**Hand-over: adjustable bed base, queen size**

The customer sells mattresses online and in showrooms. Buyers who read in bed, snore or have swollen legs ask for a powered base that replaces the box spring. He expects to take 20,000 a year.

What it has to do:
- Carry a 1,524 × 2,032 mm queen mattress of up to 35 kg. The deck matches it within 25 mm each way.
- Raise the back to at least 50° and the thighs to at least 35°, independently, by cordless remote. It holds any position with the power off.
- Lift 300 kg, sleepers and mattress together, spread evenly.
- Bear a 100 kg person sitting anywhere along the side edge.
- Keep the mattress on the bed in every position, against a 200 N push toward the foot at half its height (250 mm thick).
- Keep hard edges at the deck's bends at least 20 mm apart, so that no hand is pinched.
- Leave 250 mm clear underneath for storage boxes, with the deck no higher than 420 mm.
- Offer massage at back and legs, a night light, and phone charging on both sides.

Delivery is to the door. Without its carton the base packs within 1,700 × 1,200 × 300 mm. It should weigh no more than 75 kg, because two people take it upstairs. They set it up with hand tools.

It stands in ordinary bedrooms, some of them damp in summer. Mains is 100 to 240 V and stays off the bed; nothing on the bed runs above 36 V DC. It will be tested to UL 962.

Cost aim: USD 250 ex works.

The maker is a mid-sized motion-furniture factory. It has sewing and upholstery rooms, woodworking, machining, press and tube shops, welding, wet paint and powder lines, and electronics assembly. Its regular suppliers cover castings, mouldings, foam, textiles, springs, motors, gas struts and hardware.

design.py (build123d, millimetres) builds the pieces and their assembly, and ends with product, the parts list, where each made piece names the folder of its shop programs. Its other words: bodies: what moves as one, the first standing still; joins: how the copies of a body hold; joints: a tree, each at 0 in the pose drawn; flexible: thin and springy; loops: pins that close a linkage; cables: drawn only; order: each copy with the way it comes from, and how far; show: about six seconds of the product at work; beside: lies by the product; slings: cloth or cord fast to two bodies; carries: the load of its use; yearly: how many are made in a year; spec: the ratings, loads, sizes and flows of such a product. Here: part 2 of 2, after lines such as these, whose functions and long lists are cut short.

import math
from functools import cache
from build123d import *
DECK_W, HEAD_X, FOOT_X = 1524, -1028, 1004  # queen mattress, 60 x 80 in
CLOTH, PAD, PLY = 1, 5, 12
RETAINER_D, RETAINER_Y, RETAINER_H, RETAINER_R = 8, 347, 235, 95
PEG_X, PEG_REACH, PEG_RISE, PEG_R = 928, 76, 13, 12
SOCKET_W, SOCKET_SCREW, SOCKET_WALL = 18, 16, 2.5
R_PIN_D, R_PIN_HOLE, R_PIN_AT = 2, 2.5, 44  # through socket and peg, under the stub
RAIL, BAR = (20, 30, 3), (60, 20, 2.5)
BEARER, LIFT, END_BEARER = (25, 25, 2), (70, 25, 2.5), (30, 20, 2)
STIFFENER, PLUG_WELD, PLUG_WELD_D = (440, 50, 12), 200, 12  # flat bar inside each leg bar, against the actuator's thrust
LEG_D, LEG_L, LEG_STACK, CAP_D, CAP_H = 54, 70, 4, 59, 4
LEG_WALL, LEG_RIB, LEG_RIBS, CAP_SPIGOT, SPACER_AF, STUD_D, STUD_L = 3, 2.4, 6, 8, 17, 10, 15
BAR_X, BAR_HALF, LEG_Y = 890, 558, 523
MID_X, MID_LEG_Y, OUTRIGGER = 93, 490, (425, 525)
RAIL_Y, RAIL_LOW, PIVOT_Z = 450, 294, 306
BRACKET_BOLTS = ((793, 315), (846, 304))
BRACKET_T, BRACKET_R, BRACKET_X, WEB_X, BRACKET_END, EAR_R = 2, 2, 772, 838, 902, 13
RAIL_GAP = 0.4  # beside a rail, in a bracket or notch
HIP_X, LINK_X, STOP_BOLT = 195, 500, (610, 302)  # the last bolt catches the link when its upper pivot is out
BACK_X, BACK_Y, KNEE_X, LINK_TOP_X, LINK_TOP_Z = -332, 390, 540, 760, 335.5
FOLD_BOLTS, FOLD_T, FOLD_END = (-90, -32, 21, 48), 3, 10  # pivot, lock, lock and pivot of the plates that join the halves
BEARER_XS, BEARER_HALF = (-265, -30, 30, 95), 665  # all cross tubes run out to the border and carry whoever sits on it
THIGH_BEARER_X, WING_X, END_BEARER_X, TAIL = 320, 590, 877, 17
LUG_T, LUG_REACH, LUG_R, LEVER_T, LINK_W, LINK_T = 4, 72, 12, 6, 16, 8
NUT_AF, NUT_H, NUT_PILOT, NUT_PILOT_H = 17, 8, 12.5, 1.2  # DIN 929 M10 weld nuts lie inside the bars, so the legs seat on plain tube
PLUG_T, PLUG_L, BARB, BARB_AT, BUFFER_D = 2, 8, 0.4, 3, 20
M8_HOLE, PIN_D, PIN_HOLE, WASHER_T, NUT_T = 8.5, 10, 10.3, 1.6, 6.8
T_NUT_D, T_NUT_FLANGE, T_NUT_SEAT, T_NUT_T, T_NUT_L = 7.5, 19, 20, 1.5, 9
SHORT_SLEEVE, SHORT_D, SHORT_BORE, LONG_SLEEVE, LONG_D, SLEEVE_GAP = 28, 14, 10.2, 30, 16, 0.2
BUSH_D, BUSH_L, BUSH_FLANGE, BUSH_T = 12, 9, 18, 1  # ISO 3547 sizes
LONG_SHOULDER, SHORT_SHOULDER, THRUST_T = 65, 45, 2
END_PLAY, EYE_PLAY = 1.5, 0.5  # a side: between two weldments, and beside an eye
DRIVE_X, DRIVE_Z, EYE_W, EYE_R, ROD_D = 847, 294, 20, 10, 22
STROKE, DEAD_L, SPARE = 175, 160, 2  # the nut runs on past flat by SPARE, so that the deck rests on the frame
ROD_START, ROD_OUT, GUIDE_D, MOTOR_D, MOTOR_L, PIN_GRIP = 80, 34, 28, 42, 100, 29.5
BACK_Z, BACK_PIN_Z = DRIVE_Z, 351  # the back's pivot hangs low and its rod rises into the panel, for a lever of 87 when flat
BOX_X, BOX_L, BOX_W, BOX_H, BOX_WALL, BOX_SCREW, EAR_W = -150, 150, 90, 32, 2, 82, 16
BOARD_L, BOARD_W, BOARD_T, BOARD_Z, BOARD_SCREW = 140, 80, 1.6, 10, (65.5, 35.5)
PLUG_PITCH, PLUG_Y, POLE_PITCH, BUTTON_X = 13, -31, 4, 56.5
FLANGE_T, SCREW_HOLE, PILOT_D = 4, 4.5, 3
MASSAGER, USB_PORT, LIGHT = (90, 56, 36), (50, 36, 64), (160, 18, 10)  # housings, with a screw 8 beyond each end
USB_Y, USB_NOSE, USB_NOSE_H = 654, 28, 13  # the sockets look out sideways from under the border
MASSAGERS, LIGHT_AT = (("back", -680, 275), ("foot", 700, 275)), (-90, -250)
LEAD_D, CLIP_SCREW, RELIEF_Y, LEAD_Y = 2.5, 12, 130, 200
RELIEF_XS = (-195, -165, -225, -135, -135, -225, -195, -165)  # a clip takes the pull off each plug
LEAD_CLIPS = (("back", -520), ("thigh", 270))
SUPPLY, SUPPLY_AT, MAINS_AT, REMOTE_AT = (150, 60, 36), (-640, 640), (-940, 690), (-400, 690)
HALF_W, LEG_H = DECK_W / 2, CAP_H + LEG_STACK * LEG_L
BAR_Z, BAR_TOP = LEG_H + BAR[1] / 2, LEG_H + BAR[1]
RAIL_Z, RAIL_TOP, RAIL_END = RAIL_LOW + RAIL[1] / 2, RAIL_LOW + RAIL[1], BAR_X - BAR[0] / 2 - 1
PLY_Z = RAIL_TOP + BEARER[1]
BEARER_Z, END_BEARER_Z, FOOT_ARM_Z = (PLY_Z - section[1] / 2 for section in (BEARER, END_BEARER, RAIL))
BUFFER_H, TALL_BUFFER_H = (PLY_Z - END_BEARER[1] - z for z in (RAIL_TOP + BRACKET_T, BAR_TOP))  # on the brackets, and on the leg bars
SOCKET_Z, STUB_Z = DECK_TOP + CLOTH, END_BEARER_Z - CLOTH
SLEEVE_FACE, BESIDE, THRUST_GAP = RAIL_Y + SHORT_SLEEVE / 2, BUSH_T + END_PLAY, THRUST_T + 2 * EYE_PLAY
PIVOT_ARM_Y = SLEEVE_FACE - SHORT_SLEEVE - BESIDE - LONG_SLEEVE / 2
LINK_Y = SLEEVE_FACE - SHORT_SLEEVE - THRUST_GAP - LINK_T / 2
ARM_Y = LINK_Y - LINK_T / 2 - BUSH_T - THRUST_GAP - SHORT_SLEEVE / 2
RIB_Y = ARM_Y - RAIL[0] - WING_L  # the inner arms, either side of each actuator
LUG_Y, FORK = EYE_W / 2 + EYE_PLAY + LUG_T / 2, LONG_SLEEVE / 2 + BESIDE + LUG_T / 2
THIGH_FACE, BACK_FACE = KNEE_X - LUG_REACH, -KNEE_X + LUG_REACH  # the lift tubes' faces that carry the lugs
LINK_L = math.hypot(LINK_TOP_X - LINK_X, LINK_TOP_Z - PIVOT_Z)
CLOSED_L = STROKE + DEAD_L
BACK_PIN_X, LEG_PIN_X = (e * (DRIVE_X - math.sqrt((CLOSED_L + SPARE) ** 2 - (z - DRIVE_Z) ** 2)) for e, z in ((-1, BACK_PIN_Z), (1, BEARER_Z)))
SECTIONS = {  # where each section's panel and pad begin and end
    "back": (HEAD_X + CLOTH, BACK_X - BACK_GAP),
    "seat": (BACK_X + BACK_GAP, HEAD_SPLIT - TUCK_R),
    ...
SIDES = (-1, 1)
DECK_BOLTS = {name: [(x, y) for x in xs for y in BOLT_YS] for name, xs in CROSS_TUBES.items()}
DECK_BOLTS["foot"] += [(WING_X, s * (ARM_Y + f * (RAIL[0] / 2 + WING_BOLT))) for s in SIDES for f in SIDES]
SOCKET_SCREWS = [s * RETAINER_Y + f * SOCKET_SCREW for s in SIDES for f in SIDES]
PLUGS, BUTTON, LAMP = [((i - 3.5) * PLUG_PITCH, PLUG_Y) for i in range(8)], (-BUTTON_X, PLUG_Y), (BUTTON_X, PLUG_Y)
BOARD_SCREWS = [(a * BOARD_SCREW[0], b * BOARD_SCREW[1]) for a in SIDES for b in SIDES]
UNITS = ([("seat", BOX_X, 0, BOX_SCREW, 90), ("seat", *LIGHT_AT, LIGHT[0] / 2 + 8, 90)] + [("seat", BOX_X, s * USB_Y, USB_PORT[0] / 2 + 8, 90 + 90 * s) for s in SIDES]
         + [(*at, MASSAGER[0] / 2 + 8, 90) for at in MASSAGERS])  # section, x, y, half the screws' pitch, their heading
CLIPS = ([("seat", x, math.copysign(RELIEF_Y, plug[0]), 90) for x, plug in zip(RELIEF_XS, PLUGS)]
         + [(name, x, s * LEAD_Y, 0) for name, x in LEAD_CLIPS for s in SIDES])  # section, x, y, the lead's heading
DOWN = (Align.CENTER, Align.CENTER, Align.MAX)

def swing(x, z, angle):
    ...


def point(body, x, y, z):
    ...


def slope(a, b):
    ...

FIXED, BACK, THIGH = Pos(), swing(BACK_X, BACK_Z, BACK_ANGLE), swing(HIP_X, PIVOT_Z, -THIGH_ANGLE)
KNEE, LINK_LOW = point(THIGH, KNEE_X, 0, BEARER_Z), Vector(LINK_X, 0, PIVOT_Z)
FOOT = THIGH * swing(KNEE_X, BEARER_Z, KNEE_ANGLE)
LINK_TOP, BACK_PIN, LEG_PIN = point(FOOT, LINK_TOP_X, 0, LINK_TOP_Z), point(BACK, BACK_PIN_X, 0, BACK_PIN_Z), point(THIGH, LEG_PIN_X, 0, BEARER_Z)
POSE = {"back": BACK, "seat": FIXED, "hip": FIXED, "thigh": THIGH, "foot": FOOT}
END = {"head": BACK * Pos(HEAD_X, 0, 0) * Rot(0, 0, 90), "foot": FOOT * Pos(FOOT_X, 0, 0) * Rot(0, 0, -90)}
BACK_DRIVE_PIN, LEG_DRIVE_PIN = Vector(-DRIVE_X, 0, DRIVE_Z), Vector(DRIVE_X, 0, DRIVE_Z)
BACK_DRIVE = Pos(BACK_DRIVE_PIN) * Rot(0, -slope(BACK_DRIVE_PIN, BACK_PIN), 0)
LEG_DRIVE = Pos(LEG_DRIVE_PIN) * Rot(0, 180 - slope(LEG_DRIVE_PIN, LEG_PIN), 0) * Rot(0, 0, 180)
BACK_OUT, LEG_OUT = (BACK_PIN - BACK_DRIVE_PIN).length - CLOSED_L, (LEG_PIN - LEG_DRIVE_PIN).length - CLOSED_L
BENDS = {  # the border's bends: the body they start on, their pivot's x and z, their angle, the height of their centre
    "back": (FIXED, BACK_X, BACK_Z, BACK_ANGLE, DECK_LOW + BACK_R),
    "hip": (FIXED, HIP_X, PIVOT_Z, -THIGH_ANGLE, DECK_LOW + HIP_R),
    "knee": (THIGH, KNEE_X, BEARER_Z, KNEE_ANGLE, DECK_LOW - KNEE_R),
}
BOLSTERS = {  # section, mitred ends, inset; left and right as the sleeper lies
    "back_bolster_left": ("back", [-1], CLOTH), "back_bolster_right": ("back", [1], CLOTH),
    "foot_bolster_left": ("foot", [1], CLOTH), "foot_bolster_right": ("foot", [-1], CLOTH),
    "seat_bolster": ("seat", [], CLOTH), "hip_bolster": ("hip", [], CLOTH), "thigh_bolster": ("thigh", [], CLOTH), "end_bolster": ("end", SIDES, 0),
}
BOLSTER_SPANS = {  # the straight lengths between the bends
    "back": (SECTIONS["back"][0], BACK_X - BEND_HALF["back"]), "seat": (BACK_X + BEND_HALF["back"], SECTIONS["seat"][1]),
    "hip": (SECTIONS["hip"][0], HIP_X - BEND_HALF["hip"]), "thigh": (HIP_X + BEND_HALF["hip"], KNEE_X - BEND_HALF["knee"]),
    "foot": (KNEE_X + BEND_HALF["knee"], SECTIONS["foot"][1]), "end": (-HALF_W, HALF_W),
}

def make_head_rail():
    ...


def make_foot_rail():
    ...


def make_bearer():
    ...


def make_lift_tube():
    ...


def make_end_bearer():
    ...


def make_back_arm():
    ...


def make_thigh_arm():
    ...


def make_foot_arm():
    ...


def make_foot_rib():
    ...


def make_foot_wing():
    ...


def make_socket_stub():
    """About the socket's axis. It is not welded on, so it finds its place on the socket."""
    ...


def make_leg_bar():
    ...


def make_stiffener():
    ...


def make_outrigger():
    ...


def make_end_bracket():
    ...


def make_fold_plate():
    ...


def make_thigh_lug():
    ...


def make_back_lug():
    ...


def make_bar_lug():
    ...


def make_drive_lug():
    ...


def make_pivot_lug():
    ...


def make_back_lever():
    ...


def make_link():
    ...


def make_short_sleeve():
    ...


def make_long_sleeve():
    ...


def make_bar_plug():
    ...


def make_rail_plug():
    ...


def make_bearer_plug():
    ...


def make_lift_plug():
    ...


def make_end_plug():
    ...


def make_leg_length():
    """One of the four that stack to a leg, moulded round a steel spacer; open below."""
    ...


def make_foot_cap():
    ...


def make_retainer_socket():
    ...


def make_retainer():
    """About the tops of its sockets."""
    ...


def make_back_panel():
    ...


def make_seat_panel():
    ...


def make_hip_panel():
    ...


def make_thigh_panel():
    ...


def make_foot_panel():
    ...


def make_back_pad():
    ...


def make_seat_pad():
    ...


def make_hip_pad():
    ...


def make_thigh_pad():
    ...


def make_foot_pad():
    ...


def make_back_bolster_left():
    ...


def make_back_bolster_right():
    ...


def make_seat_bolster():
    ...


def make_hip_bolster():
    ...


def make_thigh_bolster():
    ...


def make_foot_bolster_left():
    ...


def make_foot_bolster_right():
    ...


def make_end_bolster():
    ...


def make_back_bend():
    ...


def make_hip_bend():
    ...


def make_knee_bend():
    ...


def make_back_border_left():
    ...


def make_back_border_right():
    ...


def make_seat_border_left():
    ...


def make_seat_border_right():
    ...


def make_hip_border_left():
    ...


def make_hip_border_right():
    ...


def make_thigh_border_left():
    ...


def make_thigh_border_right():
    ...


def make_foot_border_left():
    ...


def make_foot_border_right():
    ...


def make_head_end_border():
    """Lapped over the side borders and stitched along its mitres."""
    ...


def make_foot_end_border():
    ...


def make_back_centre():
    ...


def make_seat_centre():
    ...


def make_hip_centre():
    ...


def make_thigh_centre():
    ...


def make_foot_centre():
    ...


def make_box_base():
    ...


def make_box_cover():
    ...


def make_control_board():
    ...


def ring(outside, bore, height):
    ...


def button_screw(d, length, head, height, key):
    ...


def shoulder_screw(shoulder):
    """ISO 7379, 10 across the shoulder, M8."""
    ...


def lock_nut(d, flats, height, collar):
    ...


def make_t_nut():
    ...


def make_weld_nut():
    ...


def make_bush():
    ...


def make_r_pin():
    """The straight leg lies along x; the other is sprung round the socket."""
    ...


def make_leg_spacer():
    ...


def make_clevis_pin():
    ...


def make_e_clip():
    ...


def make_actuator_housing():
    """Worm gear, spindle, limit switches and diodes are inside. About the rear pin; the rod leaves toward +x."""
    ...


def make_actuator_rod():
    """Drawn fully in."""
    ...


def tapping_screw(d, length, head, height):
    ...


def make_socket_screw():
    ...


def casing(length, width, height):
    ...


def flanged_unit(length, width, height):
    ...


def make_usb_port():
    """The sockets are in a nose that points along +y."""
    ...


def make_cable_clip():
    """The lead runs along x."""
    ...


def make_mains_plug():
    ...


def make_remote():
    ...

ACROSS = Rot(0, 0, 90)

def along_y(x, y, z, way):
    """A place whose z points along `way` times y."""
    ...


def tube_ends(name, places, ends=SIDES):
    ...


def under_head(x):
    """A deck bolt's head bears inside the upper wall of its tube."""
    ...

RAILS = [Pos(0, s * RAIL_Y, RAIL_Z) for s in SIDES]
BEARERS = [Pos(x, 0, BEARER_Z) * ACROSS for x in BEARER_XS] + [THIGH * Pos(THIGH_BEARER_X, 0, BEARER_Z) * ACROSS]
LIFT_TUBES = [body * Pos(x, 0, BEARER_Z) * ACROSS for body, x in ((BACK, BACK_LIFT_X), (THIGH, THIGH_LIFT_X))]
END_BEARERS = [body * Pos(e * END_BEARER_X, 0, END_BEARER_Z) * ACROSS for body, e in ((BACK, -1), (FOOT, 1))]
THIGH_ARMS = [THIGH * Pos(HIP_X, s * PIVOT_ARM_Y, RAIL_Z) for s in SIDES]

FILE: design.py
FOOT_ARMS, FOOT_RIBS = ([FOOT * Pos(0, s * y, FOOT_ARM_Z) for s in SIDES] for y in (ARM_Y, RIB_Y))
FOOT_WINGS = [FOOT * Pos(WING_X, s * (ARM_Y + f * RAIL[0] / 2), END_BEARER_Z) * Rot(0, 0, 90 * s * f) for f in (1, -1) for s in SIDES]

SOCKETS = [FOOT * Pos(PEG_X, s * RETAINER_Y, SOCKET_Z) for s in SIDES]
STUBS = [FOOT * Pos(PEG_X, s * RETAINER_Y, STUB_Z) * ACROSS for s in SIDES]
BAR_PLUGS = ([along_y(x, s * half, BAR_Z, s) for x, half in ((-BAR_X, BAR_HALF), (MID_X, OUTRIGGER[1]), (BAR_X, BAR_HALF)) for s in SIDES]
             + [along_y(MID_X, s * OUTRIGGER[0], BAR_Z, -s) for s in SIDES])
RAIL_PLUGS = tube_ends("head_rail", RAILS, [1]) + tube_ends("foot_rail", RAILS, [-1]) + tube_ends("thigh_arm", THIGH_ARMS) + tube_ends("foot_arm", FOOT_ARMS + FOOT_RIBS, [-1])
BUFFERS, TALL_BUFFERS = ([body * Pos(e * END_BEARER_X, s * y, PLY_Z - END_BEARER[1]) for body, e in ((BACK, -1), (FOOT, 1)) for s in SIDES] for y in (RAIL_Y, RIB_Y))
LINKS = [Pos(LINK_X, s * LINK_Y, PIVOT_Z) * Rot(0, -slope(LINK_LOW, LINK_TOP), 0) for s in SIDES]
SHORT_SLEEVES = [body * along_y(x, s * y, z, s) for body, x, y, z in (
    (FIXED, HIP_X, RAIL_Y, PIVOT_Z), (FIXED, LINK_X, RAIL_Y, PIVOT_Z), (FOOT, LINK_TOP_X, ARM_Y, LINK_TOP_Z)) for s in SIDES]
LONG_SLEEVES = [body * along_y(x, s * y, z, 1) for body, x, y, z in (
    (BACK, BACK_X, BACK_Y, BACK_Z), (THIGH, HIP_X, PIVOT_ARM_Y, PIVOT_Z), (FOOT, KNEE_X, ARM_Y, BEARER_Z), (FOOT, KNEE_X, RIB_Y, BEARER_Z)) for s in SIDES]
BUSHES = ([place * Rot(90 - 90 * f, 0, 0) * Pos(0, 0, LONG_SLEEVE / 2) for place in LONG_SLEEVES for f in SIDES]
          + [place * along_y(x, -s * LINK_T / 2, 0, -s) for place, s in zip(LINKS, SIDES) for x in (0, LINK_L)])
THRUST_WASHERS = [place * along_y(x, f * s * (LINK_T / 2 + flange + EYE_PLAY), 0, f * s) for x in (0, LINK_L) for place, s in zip(LINKS, SIDES) for f, flange in ((1, 0), (-1, BUSH_T))]
PIVOTS = [  # body, x, z, the face under the head's washer, shoulder, 1 if the head is outboard
    (FIXED, HIP_X, PIVOT_Z, SLEEVE_FACE, LONG_SHOULDER, 1),
    (FIXED, BACK_X, BACK_Z, BACK_Y - FORK - LUG_T / 2, SHORT_SHOULDER, -1),
    (FIXED, LINK_X, PIVOT_Z, SLEEVE_FACE, SHORT_SHOULDER, 1),
    (FOOT, LINK_TOP_X, LINK_TOP_Z, LINK_Y + LINK_T / 2 + EYE_PLAY + THRUST_T, SHORT_SHOULDER, 1),
    *[(THIGH, KNEE_X, BEARER_Z, y + FORK + LUG_T / 2, SHORT_SHOULDER, 1) for y in (ARM_Y, RIB_Y)],
]
PIVOT_HEADS = [body * along_y(x, s * (y + way * THRUST_T), z, s * way) for body, x, z, y, _, way in PIVOTS for s in SIDES]
PIVOT_TAILS = [body * along_y(x, s * (y + way * (THRUST_T - shoulder)), z, -s * way) for body, x, z, y, shoulder, way in PIVOTS for s in SIDES]
FRAME_BOLTS = (  # the middle of each in its rail, pointing at the head, and half its grip
    [(along_y(e * x, s * RAIL_Y, z, -1), RAIL[0] / 2 + RAIL_GAP + BRACKET_T) for e in SIDES for s in SIDES for x, z in BRACKET_BOLTS]
    + [(along_y(x, s * RAIL_Y, z, s), RAIL[0] / 2 + plate_t) for s in SIDES for x, z, plate_t in (*((x, RAIL_Z, FOLD_T) for x in FOLD_BOLTS), (*STOP_BOLT, 0))])
LEGS = [(x, s * y) for x, y in ((-BAR_X, LEG_Y), (MID_X, MID_LEG_Y), (BAR_X, LEG_Y)) for s in SIDES]
LEG_LENGTHS = [Pos(x, y, CAP_H + k * LEG_L) for k in range(LEG_STACK) for x, y in LEGS]
DRIVE_PINS = [Pos(BACK_DRIVE_PIN), Pos(LEG_DRIVE_PIN), Pos(BACK_PIN), Pos(LEG_PIN)]
HUNG = [POSE[name] * Pos(x, y, PLY_Z) * Rot(0, 0, heading) * Rot(180, 0, 0) for name, x, y, _, heading in UNITS]
BOX = HUNG[0]
CLIPPED = [POSE[name] * Pos(x, y, PLY_Z) * Rot(0, 0, heading) * Rot(180, 0, 0) for name, x, y, heading in CLIPS]


def beside(section, side):
    return POSE[section] * Pos(sum(BOLSTER_SPANS[section]) / 2, side * HALF_W, 0) * Rot(0, 0, 90 - 90 * side)


def round_bend(name):
    body, x, z, angle, centre = BENDS[name]
    rise = (centre - z) / math.cos(math.radians(angle / 2))
    return [body * swing(x, z, angle / 2) * Plane((x, s * HALF_W, z + rise), x_dir=(0, 0, -rise), z_dir=(0, s, 0)).location * Rot(0, 0, -abs(angle) / 2) for s in SIDES]


if __name__ == "__main__":
    head_rail, foot_rail, bearer, lift_tube, end_bearer = make_head_rail(), make_foot_rail(), make_bearer(), make_lift_tube(), make_end_bearer()
    back_lever, back_arm, thigh_arm, foot_arm, link = make_back_lever(), make_back_arm(), make_thigh_arm(), make_foot_arm(), make_link()

    leg_bar, stiffener, outrigger, bracket, fold_plate = make_leg_bar(), make_stiffener(), make_outrigger(), make_end_bracket(), make_fold_plate()
    short_sleeve, long_sleeve, bush, stub = make_short_sleeve(), make_long_sleeve(), make_bush(), make_socket_stub()
    foot_rib, foot_wing, drive_lug, pivot_lug = make_foot_rib(), make_foot_wing(), make_drive_lug(), make_pivot_lug()

    back_bend, hip_bend, knee_bend = make_back_bend(), make_hip_bend(), make_knee_bend()
    bar_plug, rail_plug, bearer_plug, lift_plug, end_plug = make_bar_plug(), make_rail_plug(), make_bearer_plug(), make_lift_plug(), make_end_plug()
    back_lug, thigh_lug, bar_lug, socket = make_back_lug(), make_thigh_lug(), make_bar_lug(), make_retainer_socket()
    leg_length, spacer, cap, weld_nut = make_leg_length(), make_leg_spacer(), make_foot_cap(), make_weld_nut()
    seat_bolster, hip_bolster, thigh_bolster, end_bolster = make_seat_bolster(), make_hip_bolster(), make_thigh_bolster(), make_end_bolster()
    housing, rod, pin, clip = make_actuator_housing(), make_actuator_rod(), make_clevis_pin(), make_e_clip()
    long_pivot, short_pivot, pivot_washer = shoulder_screw(LONG_SHOULDER), shoulder_screw(SHORT_SHOULDER), ring(20, 10.5, THRUST_T)
    frame_bolt, deck_bolt, t_nut = button_screw(8, 40, 14, 4.4, 5), button_screw(6, 12, 10.5, 3.3, 4), make_t_nut()
    washer, nut, socket_nut, socket_screw, r_pin = ring(16, 8.4, WASHER_T), lock_nut(8, 13, NUT_T, 2.4), lock_nut(4, 7, 3.2, 1.8), make_socket_screw(), make_r_pin()
    buffer, tall_buffer = (Cone(0.42 * BUFFER_D, BUFFER_D / 2, h, align=DOWN) for h in (BUFFER_H, TALL_BUFFER_H))
    cable_clip = make_cable_clip()
    usb_port, massager, unit_screw, board_screw = make_usb_port(), flanged_unit(*MASSAGER), tapping_screw(4.2, 13, 8, 3.4), tapping_screw(2.9, 9.5, 5.5, 2.4)
    assembly = Compound(children=[
        *[place * head_rail for place in RAILS],  # Head rail
        *[place * foot_rail for place in RAILS],  # Foot rail
        *[place * short_sleeve for place in SHORT_SLEEVES],  # Short sleeve
        *[place * long_sleeve for place in LONG_SLEEVES],  # Long sleeve
        *[place * bush for place in BUSHES],  # Bush
        *[place * bearer for place in BEARERS],  # Bearer
        *[Pos(e * BAR_X, 0, BAR_Z) * ACROSS * leg_bar for e in SIDES],  # Leg bar
        *[Pos(e * BAR_X, 0, LEG_H + BAR[2] + STIFFENER[2] / 2) * ACROSS * stiffener for e in SIDES],  # Stiffener
        *[Pos(MID_X, 0, BAR_Z) * Rot(0, 0, 90 * s) * outrigger for s in SIDES],  # Outrigger
        *[Pos(0, s * RAIL_Y, 0) * Rot(0, 0, 90 - 90 * e) * bracket for e in SIDES for s in SIDES],  # End bracket
        *[Pos(e * DRIVE_X, s * LUG_Y, DRIVE_Z) * Rot(0, 0, 90 - 90 * e) * bar_lug for e in SIDES for s in SIDES],  # Bar lug
        *[Pos(BACK_X, s * BACK_Y + f * FORK, BACK_Z) * pivot_lug for s in SIDES for f in SIDES],  # Pivot lug
        *[Pos(0, s * RAIL_Y + f * (RAIL[0] + FOLD_T) / 2, RAIL_Z) * fold_plate for s in SIDES for f in SIDES],  # Fold plate
        *[place * bar_plug for place in BAR_PLUGS],  # Bar plug
        *[place * rail_plug for place in RAIL_PLUGS],  # Rail plug
        *[place * bearer_plug for place in tube_ends("bearer", BEARERS)],  # Bearer plug
        *[place * lift_plug for place in tube_ends("lift_tube", LIFT_TUBES)],  # Lift plug
        *[place * end_plug for place in tube_ends("end_bearer", END_BEARERS) + tube_ends("foot_wing", FOOT_WINGS[:2], [1]) + tube_ends("socket_stub", STUBS)],  # End plug
        *[Pos(x, y, LEG_H + BAR[2]) * weld_nut for x, y in LEGS],  # Weld nut
        *[place * leg_length for place in LEG_LENGTHS],  # Leg length
        *[place * spacer for place in LEG_LENGTHS],  # Leg spacer
        *[Pos(x, y, 0) * cap for x, y in LEGS],  # Foot cap
        *[place * lift_tube for place in LIFT_TUBES],  # Lift tube
        *[place * end_bearer for place in END_BEARERS],  # End bearer
        *[place * stub for place in STUBS],  # Socket stub
        *[place * buffer for place in BUFFERS],  # Buffer
        *[place * tall_buffer for place in TALL_BUFFERS],  # Tall buffer
        *[BACK * Pos(BACK_X, s * BACK_Y, BACK_Z) * back_lever for s in SIDES],  # Back lever
        *[BACK * Pos(0, s * y, BEARER_Z) * back_arm for y in (ARM_Y, RIB_Y) for s in SIDES],  # Back arm
        *[place * thigh_arm for place in THIGH_ARMS],  # Thigh arm
        *[place * foot_arm for place in FOOT_ARMS],  # Foot arm
        *[place * foot_rib for place in FOOT_RIBS],  # Foot rib
        *[place * foot_wing for place in FOOT_WINGS],  # Foot wing
        *[place * link for place in LINKS],  # Link
        *[BACK * Pos(BACK_PIN_X, s * LUG_Y, BACK_PIN_Z) * back_lug for s in SIDES],  # Back lug
        *[THIGH * Pos(LEG_PIN_X, s * LUG_Y, BEARER_Z) * drive_lug for s in SIDES],  # Drive lug
        *[THIGH * Pos(KNEE_X, s * y + f * FORK, BEARER_Z) * thigh_lug for y in (ARM_Y, RIB_Y) for s in SIDES for f in SIDES],  # Thigh lug
        *[place * long_pivot for place in PIVOT_HEADS[:2]],  # Long pivot
        *[place * short_pivot for place in PIVOT_HEADS[2:]],  # Short pivot
        *[place * Pos(0, 0, -THRUST_T) * pivot_washer for place in PIVOT_HEADS],  # Head washer
        *[place * pivot_washer for place in THRUST_WASHERS],  # Thrust washer
        *[place * Pos(0, 0, half + WASHER_T) * frame_bolt for place, half in FRAME_BOLTS],  # Frame bolt
        *[place * washer for place in PIVOT_TAILS + [place * Pos(0, 0, half) for place, half in FRAME_BOLTS]],  # Washer
        *[place * nut for place in [place * Pos(0, 0, WASHER_T) for place in PIVOT_TAILS] + [place * Rot(180, 0, 0) * Pos(0, 0, half) for place, half in FRAME_BOLTS]],  # Lock nut
        *[place * housing for place in (BACK_DRIVE, LEG_DRIVE)],  # Actuator housing
        *[place * Pos(out, 0, 0) * rod for place, out in ((BACK_DRIVE, BACK_OUT), (LEG_DRIVE, LEG_OUT))],  # Actuator rod
        *[place * along_y(0, -LUG_Y - LUG_T / 2, 0, -1) * pin for place in DRIVE_PINS],  # Clevis pin
        *[place * along_y(0, PIN_GRIP - LUG_Y - LUG_T / 2, 0, 1) * clip for place in DRIVE_PINS],  # E-clip
        BACK * make_back_panel(),  # Back panel-1
        FIXED * make_seat_panel(),  # Seat panel-1
        FIXED * make_hip_panel(),  # Hip panel-1
        THIGH * make_thigh_panel(),  # Thigh panel-1
        FOOT * make_foot_panel(),  # Foot panel-1
        *[POSE[name] * Pos(x, y, PLY_Z + PLY) * t_nut for name, spots in DECK_BOLTS.items() for x, y in spots],  # T-nut
        *[POSE[name] * Pos(x, y, under_head(x)) * Rot(180, 0, 0) * deck_bolt for name, spots in DECK_BOLTS.items() for x, y in spots],  # Deck bolt
        BACK * make_back_pad(),  # Back pad-1
        FIXED * make_seat_pad(),  # Seat pad-1
        FIXED * make_hip_pad(),  # Hip pad-1
        THIGH * make_thigh_pad(),  # Thigh pad-1
        FOOT * make_foot_pad(),  # Foot pad-1
        beside("back", 1) * make_back_bolster_left(),  # Back bolster left-1
        beside("back", -1) * make_back_bolster_right(),  # Back bolster right-1
        *[beside("seat", s) * seat_bolster for s in SIDES],  # Seat bolster
        *[beside("hip", s) * hip_bolster for s in SIDES],  # Hip bolster
        *[beside("thigh", s) * thigh_bolster for s in SIDES],  # Thigh bolster
        beside("foot", 1) * make_foot_bolster_left(),  # Foot bolster left-1
        beside("foot", -1) * make_foot_bolster_right(),  # Foot bolster right-1
        *[place * end_bolster for place in END.values()],  # End bolster
        *[place * back_bend for place in round_bend("back")],  # Back bend
        *[place * hip_bend for place in round_bend("hip")],  # Hip bend
        *[place * knee_bend for place in round_bend("knee")],  # Knee bend
        FIXED * make_back_centre(),  # Back centre-1
        FIXED * make_back_border_right(),  # Back border right-1
        FIXED * make_back_border_left(),  # Back border left-1
        FIXED * make_seat_centre(),  # Seat centre-1
        FIXED * make_seat_border_right(),  # Seat border right-1
        FIXED * make_seat_border_left(),  # Seat border left-1
        FIXED * make_hip_centre(),  # Hip centre-1
        FIXED * make_hip_border_right(),  # Hip border right-1
        FIXED * make_hip_border_left(),  # Hip border left-1
        FIXED * make_thigh_centre(),  # Thigh centre-1
        FIXED * make_thigh_border_right(),  # Thigh border right-1
        FIXED * make_thigh_border_left(),  # Thigh border left-1
        FIXED * make_foot_centre(),  # Foot centre-1
        FIXED * make_foot_border_right(),  # Foot border right-1
        FIXED * make_foot_border_left(),  # Foot border left-1
        END["head"] * make_head_end_border(),  # Head end border-1
        END["foot"] * make_foot_end_border(),  # Foot end border-1
        *[place * socket for place in SOCKETS],  # Retainer socket
        *[FOOT * Pos(PEG_X, y, SOCKET_Z + SOCKET_WALL) * socket_screw for y in SOCKET_SCREWS],  # Socket screw
        *[FOOT * Pos(PEG_X, y, STUB_Z + END_BEARER[1] / 2 - END_BEARER[2]) * Rot(180, 0, 0) * socket_nut for y in SOCKET_SCREWS],  # Socket nut
        FOOT * Pos(PEG_X, 0, SOCKET_Z) * make_retainer(),  # Retainer-1
        *[place * Pos(0, 0, -R_PIN_AT) * r_pin for place in SOCKETS],  # R-pin
        BOX * make_box_base(),  # Box base-1
        BOX * Pos(0, 0, BOARD_Z) * make_control_board(),  # Control board-1
        *[BOX * Pos(x, y, BOARD_Z + BOARD_T) * board_screw for x, y in BOARD_SCREWS],  # Board screw
        BOX * Pos(0, 0, BOX_WALL) * make_box_cover(),  # Box cover-1
        HUNG[1] * flanged_unit(*LIGHT),  # Light-1
        *[place * usb_port for place in HUNG[2:4]],  # USB port
        *[place * massager for place in HUNG[4:]],  # Massage motor
        *[place * Pos(s * unit[3], 0, FLANGE_T) * unit_screw for place, unit in zip(HUNG, UNITS) for s in SIDES],  # Unit screw
        *[place * cable_clip for place in CLIPPED],  # Cable clip
        *[place * Pos(0, CLIP_SCREW, FLANGE_T) * unit_screw for place in CLIPPED],  # Clip screw
        Pos(SUPPLY_AT) * casing(*SUPPLY),  # Power supply-1
        Pos(MAINS_AT) * make_mains_plug(),  # Mains plug-1
        Pos(REMOTE_AT) * make_remote(),  # Remote-1
    ])


def some(name, first, last=None):
    return [f"{name}-{i}" for i in range(first, (last or first) + 1)]


def made(material, finish, *names):
    return {name: {"folder": name.lower().replace(" ", "_"), "material": material, "finish": finish} for name in names}


def joined(how, *pairs):
    """Each pair is two lists of copies: joined one to one, or one to several in turn."""
    return [[a[i * len(a) // len(b)], copy, how] for a, b in pairs for i, copy in enumerate(b)]


def put(copies, way=(0, 0, 1), travel=80, body=FIXED):
    return {"put": list(copies), "from": list(point(body, *way) - body.position), "travel": travel}


def inward(copies, travel=80, way=1):
    """Copies that alternate between the near and the far side come in from their own side."""
    return [put(copies[i::2], (0, way * s, 0), travel) for i, s in enumerate(SIDES)]


def slid(copies, *moves):
    """Like inward, but by several moves, given for the far side."""
    return [{"put": copies[i::2], "path": [[x, s * y, z] for x, y, z in moves]} for i, s in enumerate(SIDES)]


def endwise(plugs, body):
    return [put(plugs[i::2], (s, 0, 0), 15, body) for i, s in enumerate(SIDES)]


def group(name, *steps):
    return {"group": name, "steps": list(steps)}


def hinge(name, on, moves, at, **more):
    return {"name": name, "type": "hinge", "on": on, "moves": moves, "at": list(at), "axis": [0, 1, 0], **more}


def fixings(section):
    first = 1 + sum(len(DECK_BOLTS[name]) for name in list(DECK_BOLTS)[:list(DECK_BOLTS).index(section)])
    return [some(name, first, first + len(DECK_BOLTS[section]) - 1) for name in ("T-nut", "Deck bolt")]

def drive(name, i, place, out):
    slide = {"name": name + " drive", "type": "slide", "on": name + " actuator", "moves": name + " rod", "at": list(place.position),
             "axis": list(Plane(place).x_dir), "range": [SPARE - out, STROKE - out], "holds_by": [f"Actuator housing-{i}", f"Actuator rod-{i}"]}
    return [hinge(name + " actuator", "frame", name + " actuator", place.position), slide]

def twin_lead(*stations):
    """Two cores side by side through (body, point, direction)."""
    aside = lambda way: Vector((1, 0, 0) if abs(Vector(way).Y) > 0.5 else (0, 1, 0)) * POLE_PITCH / 2
    return [{"d": LEAD_D, "finish": "black rubber", "through": [[body, list(Vector(at) + aside(way) * s), list(way)] for body, at, way in stations]} for s in SIDES]


def plugged(i, *stations):
    """A lead from the control board's plug i, through its clip."""
    _, x, y, _ = CLIPS[i]
    way, plug = (0, math.copysign(1, y), 0), point(BOX, *PLUGS[i], BOX_H + 4)
    return twin_lead(("frame", point(BOX, *PLUGS[i], BOARD_Z + BOARD_T), DOWNWARD), ("frame", plug, DOWNWARD), ("frame", (plug.X, 0.6 * y, plug.Z - 6), way),
                     *(("frame", (x, y + end * 6 * way[1], PLY_Z - LEAD_D / 2), way) for end in SIDES), *stations)


def along(name, body, x, y, z, way=1):
    return name, point(body, x, y, z), point(body, way, 0, 0) - body.position


def cable_set():
    low, clip_z = RAIL_TOP - 4, PLY_Z - LEAD_D / 2
    clipped = lambda i, y, way: [along(name, POSE[name], x + end * 6 * way, y, clip_z, way) for name, x in [LEAD_CLIPS[i]] for end in SIDES]
    to_head = lambda y: [along("frame", FIXED, BEARER_XS[0], y, low - 3, -1), *(along("back", BACK, x, y, low, -1) for x in (BACK_FACE + LIFT[0], BACK_FACE)), *clipped(0, y, -1)]
    to_foot = lambda y: [*(along("frame", FIXED, x, y, low) for x in BEARER_XS[1::2]), *clipped(1, y, 1), *(along("thigh", THIGH, x, y, low - 3) for x in (THIGH_BEARER_X, THIGH_FACE))]
    motor = lambda name, place: [along(name, place, CLOSED_L - 110, -22, -4, -1), along(name, place, 98, -20, 0, -1)]
    to_port = lambda s: [("frame", (BOX_X, s * (USB_Y - USB_PORT[1] / 2), BEARER_Z), (0, s, 0))]
    to_massager = lambda name, x, y: along(name, POSE[name], x - math.copysign(MASSAGER[1] / 2, x), y, BEARER_Z, math.copysign(1, x))
    return [
        *plugged(0, *to_port(-1)),
        *plugged(1, along("frame", FIXED, LIGHT_AT[0] - LIGHT[1] / 2, LIGHT_AT[1], PLY_Z - 4)),
        *plugged(2, *to_head(-LEAD_Y), *motor("back actuator", BACK_DRIVE)),
        *plugged(3, *to_foot(-LEAD_Y), *motor("leg actuator", LEG_DRIVE)),
        *plugged(4, *to_foot(LEAD_Y), along("foot", FOOT, WING_X, LEAD_Y + 30, low - 3), to_massager(*MASSAGERS[1])),
        *plugged(5, *to_head(LEAD_Y), to_massager(*MASSAGERS[0])),
        *plugged(6, *to_port(1)),
        *plugged(7, ("frame", (RELIEF_XS[7], RAIL_Y - 30, RAIL_LOW - 10), (0, 1, -1)), along("frame", FIXED, SUPPLY_AT[0] + SUPPLY[0] / 2, SUPPLY_AT[1], SUPPLY[2] / 2, -1)),
        *twin_lead(along("frame", FIXED, SUPPLY_AT[0] - SUPPLY[0] / 2, SUPPLY_AT[1], SUPPLY[2] / 2, -1), along("frame", FIXED, MAINS_AT[0] + 15, MAINS_AT[1], 8, -1)),
    ]


DOWNWARD, ACTUATOR = (0, 0, -1), f"linear actuator 29 V DC 60 W, 6000 N push only, stroke {STROKE}, {CLOSED_L} between pins when closed, self-locking worm, limit switches"
UPHOLSTERY = {
    "back": ["Back pad-1", "Back bolster left-1", "Back bolster right-1", "End bolster-1"],
    "seat": ["Seat pad-1", *some("Seat bolster", 1, 2)],
    "hip": ["Hip pad-1", *some("Hip bolster", 1, 2)],
    "thigh": ["Thigh pad-1", *some("Thigh bolster", 1, 2)],
    "foot": ["Foot pad-1", "Foot bolster left-1", "Foot bolster right-1", "End bolster-2"],
}
PANELS = {name: f"{name.title()} panel-1" for name in SECTIONS}
DECK = {name: [PANELS[name], *UPHOLSTERY[name], *fixings(name)[0], *fixings(name)[1]] for name in SECTIONS}
RIGHT_FOAM = ["Back bolster right-1", "Seat bolster-1", "Hip bolster-1", "Thigh bolster-1", "Foot bolster right-1"]
LEFT_FOAM = ["Back bolster left-1", "Seat bolster-2", "Hip bolster-2", "Thigh bolster-2", "Foot bolster left-1"]
INTO_BAR = (0, 0, 2), (0, 60, 0)  # a weld nut slides in at the end of its tube
BEND_FOAM = [copy for name in BENDS for copy in some(f"{name.title()} bend", 1, 2)]
LEG_SEATS = ["Leg bar-1", "Leg bar-1", "Outrigger-1", "Outrigger-2", "Leg bar-2", "Leg bar-2"]
PADS = [soft[0] for soft in UPHOLSTERY.values()]
COVER = {name: [f"{name.title()} {part}-1" for part in ("centre", "border right", "border left")] for name in SECTIONS}

product = {
    "name": "Adjustable bed base",
    "yearly": 20000,
    "pieces": {
        **made("structural steel S355", "black paint", "Head rail", "Foot rail", "Bearer", "Leg bar", "Outrigger", "End bracket", "Bar lug", "Fold plate", "Lift tube",
               "End bearer", "Socket stub", "Back lever", "Back arm", "Thigh arm", "Foot arm", "Link", "Back lug", "Thigh lug", "Short sleeve", "Long sleeve",
               "Foot rib", "Foot wing", "Drive lug", "Pivot lug"),
        **made("structural steel S355", "steel", "Stiffener"),
        **made("steel C45", "black paint", "Retainer"),
        **made("TPE", "black rubber", "Bar plug", "Rail plug", "Bearer plug", "Lift plug", "End plug", "Foot cap"),
        **made("PA6-GF30", "black plastic", "Leg length", "Retainer socket"),
        **made("plywood", "#202020 paint", *(f"{name.title()} panel" for name in SECTIONS)),
        **made("foam", "#2c2c2c foam", *(f"{name.title()} pad" for name in SECTIONS), *(name.capitalize().replace("_", " ") for name in BOLSTERS),
               *(f"{name.title()} bend" for name in BENDS)),
        **made("fabric", "#2c2c2c fabric", *(f"{name.title()} centre" for name in SECTIONS)),
        **made("fabric", "#1e1e1e fabric", *(f"{name.title()} border {side}" for name in SECTIONS for side in ("left", "right")), "Head end border", "Foot end border"),
        **made("ABS V0", "black plastic", "Box base", "Box cover"),
        **made("FR4", "green", "Control board"),
        # The pivot screws are blasted and dip-spun in silver zinc flake, 8 um, so that their hard steel takes up no hydrogen
        **{name: {"bought": f"shoulder screw ISO 7379 10 x {shoulder}, M8, 12.9, zinc flake ISO 10683", "material": "alloy steel 42CrMo4", "finish": "zinc flake steel",
                  "threads": [{"male": True, "d": 8, "pitch": 1.25, "from": [0, 0, -shoulder], "to": [0, 0, -shoulder - 13]}]}
           for name, shoulder in (("Long pivot", LONG_SHOULDER), ("Short pivot", SHORT_SHOULDER))},
        "Head washer": {"bought": "ISO7089 M10"},
        "Thrust washer": {"bought": "NYLON M10", "finish": "black plastic"},
        "Frame bolt": {"bought": "ISO7380 M8x40", "finish": "zinc steel"},
        "Deck bolt": {"bought": "ISO7380 M6x12", "finish": "zinc steel"},  # with a locking patch on the thread, against the massage motors
        "Washer": {"bought": "ISO7089 M8"},
        "Lock nut": {"bought": "ISO7040 M8"},
        "E-clip": {"bought": "DIN6799 8"},
        "Buffer": {"bought": f"FOOT {BUFFER_D}x{BUFFER_H:g}"},
        "Tall buffer": {"bought": f"FOOT {BUFFER_D}x{TALL_BUFFER_H:g}"},
        "Bush": {"bought": "flanged plain bearing 10 x 12 x 9, self-lubricating filled polyamide, 80 MPa", "material": "PA6-GF30", "finish": "dark grey plastic"},
        "R-pin": {"bought": "R-pin 2 x 40 for a 13 shaft", "material": "spring steel", "finish": "zinc steel", "flexible": True},
        "Clevis pin": {"bought": "grooved clevis pin 10 x 33.5", "material": "steel C45", "finish": "zinc steel"},
        "T-nut": {"bought": "T-nut M6 x 9", "material": "mild steel S235", "finish": "zinc steel",
                  "threads": [{"male": False, "d": 6, "pitch": 1, "from": [0, 0, 0], "to": [0, 0, -T_NUT_T - T_NUT_L]}]},
        "Weld nut": {"bought": "hexagon weld nut DIN 929 M10", "material": "mild steel S235", "finish": "steel",
                     "threads": [{"male": False, "d": STUD_D, "pitch": 1.5, "from": [0, 0, -NUT_PILOT_H], "to": [0, 0, NUT_H]}]},
        "Leg spacer": {"bought": "male-female hexagon spacer M10 x 70, 17 across flats", "material": "mild steel S235", "finish": "zinc steel",
                       "threads": [{"male": False, "d": STUD_D, "pitch": 1.5, "from": [0, 0, 0], "to": [0, 0, STUD_L + 5]},
                                   {"male": True, "d": STUD_D, "pitch": 1.5, "from": [0, 0, LEG_L], "to": [0, 0, LEG_L + STUD_L]}]},
        "Actuator housing": {"bought": ACTUATOR, "material": "PA6-GF30", "finish": "black plastic", "grams": 1300},
        "Actuator rod": {"bought": ACTUATOR, "material": "aluminium 6061-T6", "finish": "aluminium", "grams": 200},
        "Socket screw": {"bought": "ISO10642 M4x35", "finish": "zinc steel"},
        "Socket nut": {"bought": "ISO10511 M4"},
        "Unit screw": {"bought": "TAPPING 4.2x13"},
        "Clip screw": {"bought": "TAPPING 4.2x13"},
        "Cable clip": {"bought": "screw-on clip for flat twin lead 6.5 x 2.5", "material": "PA6", "finish": "black plastic"},
        "Board screw": {"bought": "TAPPING 2.9x9.5"},
        "Massage motor": {"bought": "vibration motor in a flanged housing, 29 V DC 4 W", "material": "ABS", "finish": "black plastic", "grams": 260},
        "USB port": {"bought": "USB-A and USB-C charging socket, 29 V DC in, 5 V 10 W", "material": "ABS", "finish": "black plastic", "grams": 50},
        "Light": {"bought": "LED light bar 29 V DC 1 W", "material": "PC", "finish": "white plastic", "grams": 30},
        "Power supply": {"bought": "class II power supply, 100-240 V AC to 29 V DC 6 A at 10% duty, fused", "material": "PC V0", "finish": "black plastic", "grams": 450},
        "Mains plug": {"bought": "mains plug NEMA 1-15", "material": "PVC", "finish": "black plastic", "grams": 20},
        "Remote": {"bought": "2.4 GHz remote, 13 buttons, with its cells", "material": "ABS", "finish": "black plastic", "grams": 110},
    },
    "bodies": {
        "frame": [],  # with legs and lock bolts out, each half turns 90 down on the fold plates for shipping; here it stays bolted flat
        "back": ["Lift tube-1", "End bearer-1", *some("Back lever", 1, 2), *some("Back arm", 1, 4), *some("Back lug", 1, 2), *some("Long sleeve", 1, 2), *some("Bush", 1, 4),
                 *some("Buffer", 1, 2), *some("Tall buffer", 1, 2), *some("Lift plug", 1, 2), *some("End plug", 1, 2), "Clevis pin-3", "E-clip-3", *some("Back bend", 1, 2),
                 *DECK["back"], *COVER["back"], "Head end border-1", "Massage motor-1", *some("Unit screw", 9, 10), *some("Cable clip", 9, 10), *some("Clip screw", 9, 10)],
        "thigh": ["Lift tube-2", "Bearer-5", *some("Thigh arm", 1, 2), *some("Thigh lug", 1, 8), *some("Drive lug", 1, 2), *some("Long sleeve", 3, 4), *some("Bush", 5, 8),
                  *some("Short pivot", 7, 10), *some("Head washer", 9, 12), *some("Washer", 9, 12), *some("Lock nut", 9, 12), "Clevis pin-4", "E-clip-4",
                  *some("Rail plug", 5, 8), *some("Lift plug", 3, 4), *some("Bearer plug", 9, 10), *some("Hip bend", 1, 2), *DECK["thigh"], *COVER["thigh"],
                  *some("Cable clip", 11, 12), *some("Clip screw", 11, 12)],
        "foot": ["End bearer-2", *some("Foot arm", 1, 2), *some("Foot rib", 1, 2), *some("Foot wing", 1, 4), *some("Long sleeve", 5, 8), *some("Bush", 9, 16),
                 *some("Short sleeve", 5, 6), *some("Short pivot", 5, 6), *some("Head washer", 7, 8), *some("Thrust washer", 5, 8), *some("Washer", 7, 8), *some("Lock nut", 7, 8),
                 *some("Buffer", 3, 4), *some("Tall buffer", 3, 4), *some("Rail plug", 9, 12), *some("End plug", 3, 10), *some("Knee bend", 1, 2),
                 *DECK["foot"], *COVER["foot"], "Foot end border-1", *some("Retainer socket", 1, 2), *some("Socket stub", 1, 2), *some("Socket screw", 1, 4), *some("Socket nut", 1, 4),
                 "Retainer-1", *some("R-pin", 1, 2), "Massage motor-2", *some("Unit screw", 11, 12)],
        "right link": ["Link-1", *some("Bush", 17, 18)], "left link": ["Link-2", *some("Bush", 19, 20)],
        "back actuator": ["Actuator housing-1"], "back rod": ["Actuator rod-1"],
        "leg actuator": ["Actuator housing-2"], "leg rod": ["Actuator rod-2"],
    },
    "joins": [
        *joined("weld",  # MIG fillets, 2.5 round the sleeves; plug welds on the stiffeners; the nuts are projection welded
                *[([bearer], some("Head rail", 1, 2)) for bearer in some("Bearer", 1, 2)],
                *[([bearer], some("Foot rail", 1, 2)) for bearer in some("Bearer", 3, 4)], (some("Outrigger", 1, 2), some("Foot rail", 1, 2)),
                (some("Leg bar", 1, 2), some("End bracket", 1, 4)), (some("Leg bar", 1, 2), some("Bar lug", 1, 4)),
                (LEG_SEATS, some("Weld nut", 1, 6)), (some("Leg bar", 1, 2), some("Stiffener", 1, 2)),
                (["Bearer-1"], some("Pivot lug", 1, 4)),
                (["Lift tube-1"], some("Back lever", 1, 2) + some("Back arm", 1, 4) + some("Back lug", 1, 2)), (["End bearer-1"], some("Back arm", 1, 4)),
                (["Lift tube-2"], some("Thigh arm", 1, 2) + some("Thigh lug", 1, 8) + some("Drive lug", 1, 2)), (["Bearer-5"], some("Thigh arm", 1, 2)),
                (["End bearer-2"], some("Foot arm", 1, 2) + some("Foot rib", 1, 2)),
                (2 * some("Foot arm", 1, 2), some("Foot wing", 1, 4)), (some("Foot rib", 1, 2), some("Foot wing", 3, 4)),
                (2 * some("Foot rail", 1, 2) + some("Foot arm", 1, 2), some("Short sleeve", 1, 6)),
                (some("Back lever", 1, 2) + some("Thigh arm", 1, 2) + some("Foot arm", 1, 2) + some("Foot rib", 1, 2), some("Long sleeve", 1, 8))),
        *joined("press", (LEG_SEATS + some("Outrigger", 1, 2), some("Bar plug", 1, 8)), (some("Leg length", 1, 6), some("Foot cap", 1, 6)),
                (some("Head rail", 1, 2) + some("Foot rail", 1, 2), some("Rail plug", 1, 4)), (some("Thigh arm", 1, 2), some("Rail plug", 5, 8)),
                (some("Foot arm", 1, 2) + some("Foot rib", 1, 2), some("Rail plug", 9, 12)), (some("Bearer", 1, 5), some("Bearer plug", 1, 10)),
                (some("Lift tube", 1, 2), some("Lift plug", 1, 4)), (some("End bearer", 1, 2), some("End plug", 1, 4)), (some("Foot wing", 1, 2), some("End plug", 5, 6)),
                (some("Socket stub", 1, 2), some("End plug", 7, 10)),
                (some("Long sleeve", 1, 8) + some("Link", 1, 2), some("Bush", 1, 20)),
                *[([PANELS[name]], fixings(name)[0]) for name in SECTIONS]),  # a T-nut holds by four prongs, which are left off
        *joined("overmould", (some("Leg length", 1, 24), some("Leg spacer", 1, 24))),
        *joined("glue", (some("End bearer", 1, 2), some("Buffer", 1, 4)), (some("End bearer", 1, 2), some("Tall buffer", 1, 4)),
                (["Head end border-1", "Foot end border-1"], some("End bolster", 1, 2)), *[([PANELS[name]], UPHOLSTERY[name]) for name in SECTIONS],
                ([foam[i] for i in (0, 3, 4) for foam in (RIGHT_FOAM, LEFT_FOAM)], BEND_FOAM),
                *[(COVER[name], foam) for name, *foam in zip(SECTIONS, PADS, RIGHT_FOAM, LEFT_FOAM)],
                # The hems are glued and stapled under the panels; the staples are left off
                *[([PANELS[name]], COVER[name][1:]) for name in SECTIONS], ([PANELS["back"], PANELS["foot"]], ["Head end border-1", "Foot end border-1"])),
        *joined("sew", (["Head end border-1"], COVER["back"]), (["Foot end border-1"], COVER["foot"]), *[(cloth[:1], cloth[1:]) for cloth in COVER.values()],
                *[(COVER[a], COVER[b]) for a, b in (("seat", "back"), ("hip", "thigh"), ("thigh", "foot"))]),
        *joined("rests", (["Retainer-1"], some("Retainer socket", 1, 2))),
        *joined("clamp", (some("R-pin", 1, 2), some("Retainer socket", 1, 2))),
    ],
    "slings": [[cloth, on, name] for on, name in (("frame", "back"), ("frame", "thigh"), ("thigh", "foot")) for cloth in COVER[name]],
    "joints": [
        *drive("back", 1, BACK_DRIVE, BACK_OUT),
        *drive("leg", 2, LEG_DRIVE, LEG_OUT),
        # The drives give these hinges their ranges: back 0 to 60, thigh 0 to 43; flat, the lift tubes lie on the rails
        hinge("back", "frame", "back", (BACK_X, 0, BACK_Z)),
        hinge("thigh", "frame", "thigh", (HIP_X, 0, PIVOT_Z)),
        hinge("knee", "thigh", "foot", KNEE),
        hinge("right link", "frame", "right link", LINKS[0].position),
        hinge("left link", "frame", "left link", LINKS[1].position),
    ],
    "loops": [
        {"between": ["back rod", "back"], "at": list(BACK_PIN), "axis": [0, 1, 0]},
        {"between": ["leg rod", "thigh"], "at": list(LEG_PIN), "axis": [0, 1, 0]},
        *[{"between": [body, "foot"], "at": [LINK_TOP.X, s * LINK_Y, LINK_TOP.Z], "axis": [0, 1, 0]} for body, s in zip(("right link", "left link"), SIDES)],
    ],
    "spec": {"volts": 29, "watts": 150, "grams": 90000, "size": [None, DECK_W, None],
             "work": [{"drive": "back drive", "by": "motor", "out": "back", "travel": 60, "newtons": 440000, "rated": 6000},
                      {"drive": "leg drive", "by": "motor", "out": "thigh", "travel": 42, "newtons": 335000, "rated": 6000}],
             # Someone sitting on the edge of the narrowest panel
             "loads": [{"on": PANELS["hip"], "newtons": 1100, "way": list(DOWNWARD), "at": [sum(BEARER_XS[2:]) / 2, HALF_W - 80, PLY_Z + PLY]}]},
    "cables": cable_set(),  # each lead ends in a two-pole plug on the board and has slack for the full travel
    "beside": ["Power supply-1", "Remote-1"],
    "carries": [{"on": list(PANELS.values()), "newtons": 3400}],
    "order": [
        group("foot half", put(some("Outrigger", 1, 2)), *slid(some("Weld nut", 3, 4), *INTO_BAR), put(some("Foot rail", 1, 2)), put(some("Bearer", 3, 4)),
              *inward(some("Short sleeve", 1, 4), 35), put(some("Rail plug", 3, 4), (-1, 0, 0), 15), *inward(some("Bar plug", 7, 8), 15, -1)),
        group("head half", put(some("Head rail", 1, 2)), put(some("Bearer", 1, 2)), put(some("Pivot lug", 1, 4), DOWNWARD), put(some("Rail plug", 1, 2), (1, 0, 0), 15)),
        *[group(name, put([f"Leg bar-{i}"]), put([f"Stiffener-{i}"], (0, 1, 0), 800), *slid(some("Weld nut", 4 * i - 3, 4 * i - 2), *INTO_BAR),
                put(some("End bracket", 2 * i - 1, 2 * i)), put(some("Bar lug", 2 * i - 1, 2 * i))) for i, name in enumerate(("head bar", "foot bar"), 1)],
        group("back frame", put(["Lift tube-1"]), put(some("Back lever", 1, 2), DOWNWARD, body=BACK), put(some("Back arm", 1, 4) + some("Back lug", 1, 2), body=BACK),
              put(["End bearer-1"], body=BACK), *inward(some("Long sleeve", 1, 2), 35), *inward(some("Bush", 1, 4), 12),
              put(some("Buffer", 1, 2) + some("Tall buffer", 1, 2), DOWNWARD, body=BACK)),
        group("thigh frame", put(some("Thigh arm", 1, 2)), put(["Lift tube-2", "Bearer-5"], body=THIGH), put(some("Thigh lug", 1, 8) + some("Drive lug", 1, 2), body=THIGH),
              *inward(some("Long sleeve", 3, 4), 35), *inward(some("Bush", 5, 8), 12), *endwise(some("Rail plug", 5, 8), THIGH)),
        group("foot frame", put(["End bearer-2"]), put(some("Foot arm", 1, 2) + some("Foot rib", 1, 2), body=FOOT), *inward(some("Long sleeve", 5, 8) + some("Short sleeve", 5, 6), 35),
              put(some("Foot wing", 1, 4), body=FOOT), *inward(some("Bush", 9, 16), 12),
              put(some("Buffer", 3, 4) + some("Tall buffer", 3, 4), DOWNWARD, body=FOOT), put(some("Rail plug", 9, 12), (-1, 0, 0), 15, FOOT)),
        *[group(f"link {i}", put([f"Link-{i}"]), put(some("Bush", 15 + 2 * i, 16 + 2 * i), (0, -s, 0), 12)) for i, s in enumerate(SIDES, 1)],
        *[group(f"leg length {i}", put([f"Leg spacer-{i}"]), put([f"Leg length-{i}"], DOWNWARD)) for i in range(1, len(LEG_LENGTHS) + 1)],
        *[group(f"{name} panel", put([PANELS[name]]), put(fixings(name)[0], body=POSE[name])) for name in SECTIONS],
        put(["@foot half"]), put(["@head half"]), put(some("Fold plate", 1, 4), DOWNWARD), put(["@head bar", "@foot bar"]),
        put(some("Washer", 13, 25), (0, -1, 0), 15), put(some("Frame bolt", 1, 13), (0, -1, 0)), put(some("Lock nut", 13, 25), (0, 1, 0), 20),
        put(some("Washer", 26, 30), (0, 1, 0), 15), put(some("Frame bolt", 14, 18), (0, 1, 0)), put(some("Lock nut", 26, 30), (0, -1, 0), 20),
        # The washers of a pivot go onto its screw as this is pushed through
        put(["@back frame"]), put(["@link 1", "@link 2"]), put(["@thigh frame"]), put(["@foot frame"]), put(some("Thrust washer", 1, 8), DOWNWARD, 25),
        *inward(some("Head washer", 1, 2) + some("Head washer", 5, 12), 15), *inward(some("Long pivot", 1, 2) + some("Short pivot", 3, 10)),
        *inward(some("Head washer", 3, 4), 15, -1), *inward(some("Short pivot", 1, 2), way=-1),
        *[step for name in ("Washer", "Lock nut") for step in inward(some(name, 1, 2) + some(name, 5, 12), 20, -1) + slid(some(name, 3, 4), (0, 14, 0), (0, 0, -30))],

        *inward(some("Bar plug", 1, 6) + some("Bearer plug", 1, 10) + some("Lift plug", 1, 4) + some("End plug", 1, 6), 15),
        put(["Actuator housing-1", "Actuator rod-1"]), put(["Actuator housing-2", "Actuator rod-2"], DOWNWARD, 200, LEG_DRIVE),

        put(some("Clevis pin", 1, 4), (0, -1, 0), 40), put(some("E-clip", 1, 4), (-1, 0, 0), 10),
        *[step for name in SECTIONS for step in (put([f"@{name} panel"], body=POSE[name]), put(UPHOLSTERY[name][:1], body=POSE[name]))],
        *[put([bolt], DOWNWARD, 40, POSE[name]) for name in SECTIONS for bolt in fixings(name)[1]],
        put(RIGHT_FOAM, (0, -1, 0)), put(LEFT_FOAM, (0, 1, 0)), *inward(BEND_FOAM),
        put(["End bolster-1"], (-1, 0, 0), body=BACK), put(["End bolster-2"], (1, 0, 0), body=FOOT),
        *[step for name in ("seat", "back", "hip", "thigh", "foot") for step in (put(COVER[name][:1]), *inward(COVER[name][1:], 120))],
        put(["Head end border-1"], (-1, 0, 0), 120, BACK), put(["Foot end border-1"], (1, 0, 0), 120, FOOT),
        put(some("Retainer socket", 1, 2), body=FOOT), put(some("Socket stub", 1, 2), DOWNWARD, body=FOOT),
        put(some("Socket screw", 1, 4), body=FOOT), put(some("Socket nut", 1, 4), DOWNWARD, 30, FOOT), *inward(some("End plug", 7, 10), 15),
        group("control box", put(["Box base-1"]), put(["Control board-1"], DOWNWARD), put(some("Board screw", 1, 4), DOWNWARD), put(["Box cover-1"], DOWNWARD)),
        put(["@control box"], DOWNWARD), put(["Light-1", *some("USB port", 1, 2)], DOWNWARD), put(some("Unit screw", 1, 8), DOWNWARD, 20),
        *[put(copies, DOWNWARD, 40, body) for i, body in ((1, BACK), (2, FOOT)) for copies in ([f"Massage motor-{i}"], some("Unit screw", 7 + 2 * i, 8 + 2 * i))],
        *[put(some(name, *numbers), DOWNWARD, 20, body) for numbers, body in (((1, 8), FIXED), ((9, 10), BACK), ((11, 12), THIGH)) for name in ("Cable clip", "Clip screw")],
        *[put([f"@leg length {k * len(LEGS) + i + 1}" for i in range(len(LEGS))], DOWNWARD, 30) for k in reversed(range(LEG_STACK))],
        put(some("Foot cap", 1, 6), DOWNWARD, 20), put(["Retainer-1"], body=FOOT), put(some("R-pin", 1, 2), (-1, 0, 0), 25, FOOT),
        put(["Power supply-1", "Mains plug-1", "Remote-1"]),
    ],
    "show": [
        {"move": {"back drive": SPARE - BACK_OUT, "leg drive": SPARE - LEG_OUT}, "seconds": 2},
        {"move": {"back drive": STROKE - BACK_OUT}, "seconds": 1.5},
        {"move": {"leg drive": STROKE - LEG_OUT}, "seconds": 1.5},
        {"move": {"back drive": 0, "leg drive": 0}, "seconds": 1},
    ],
}
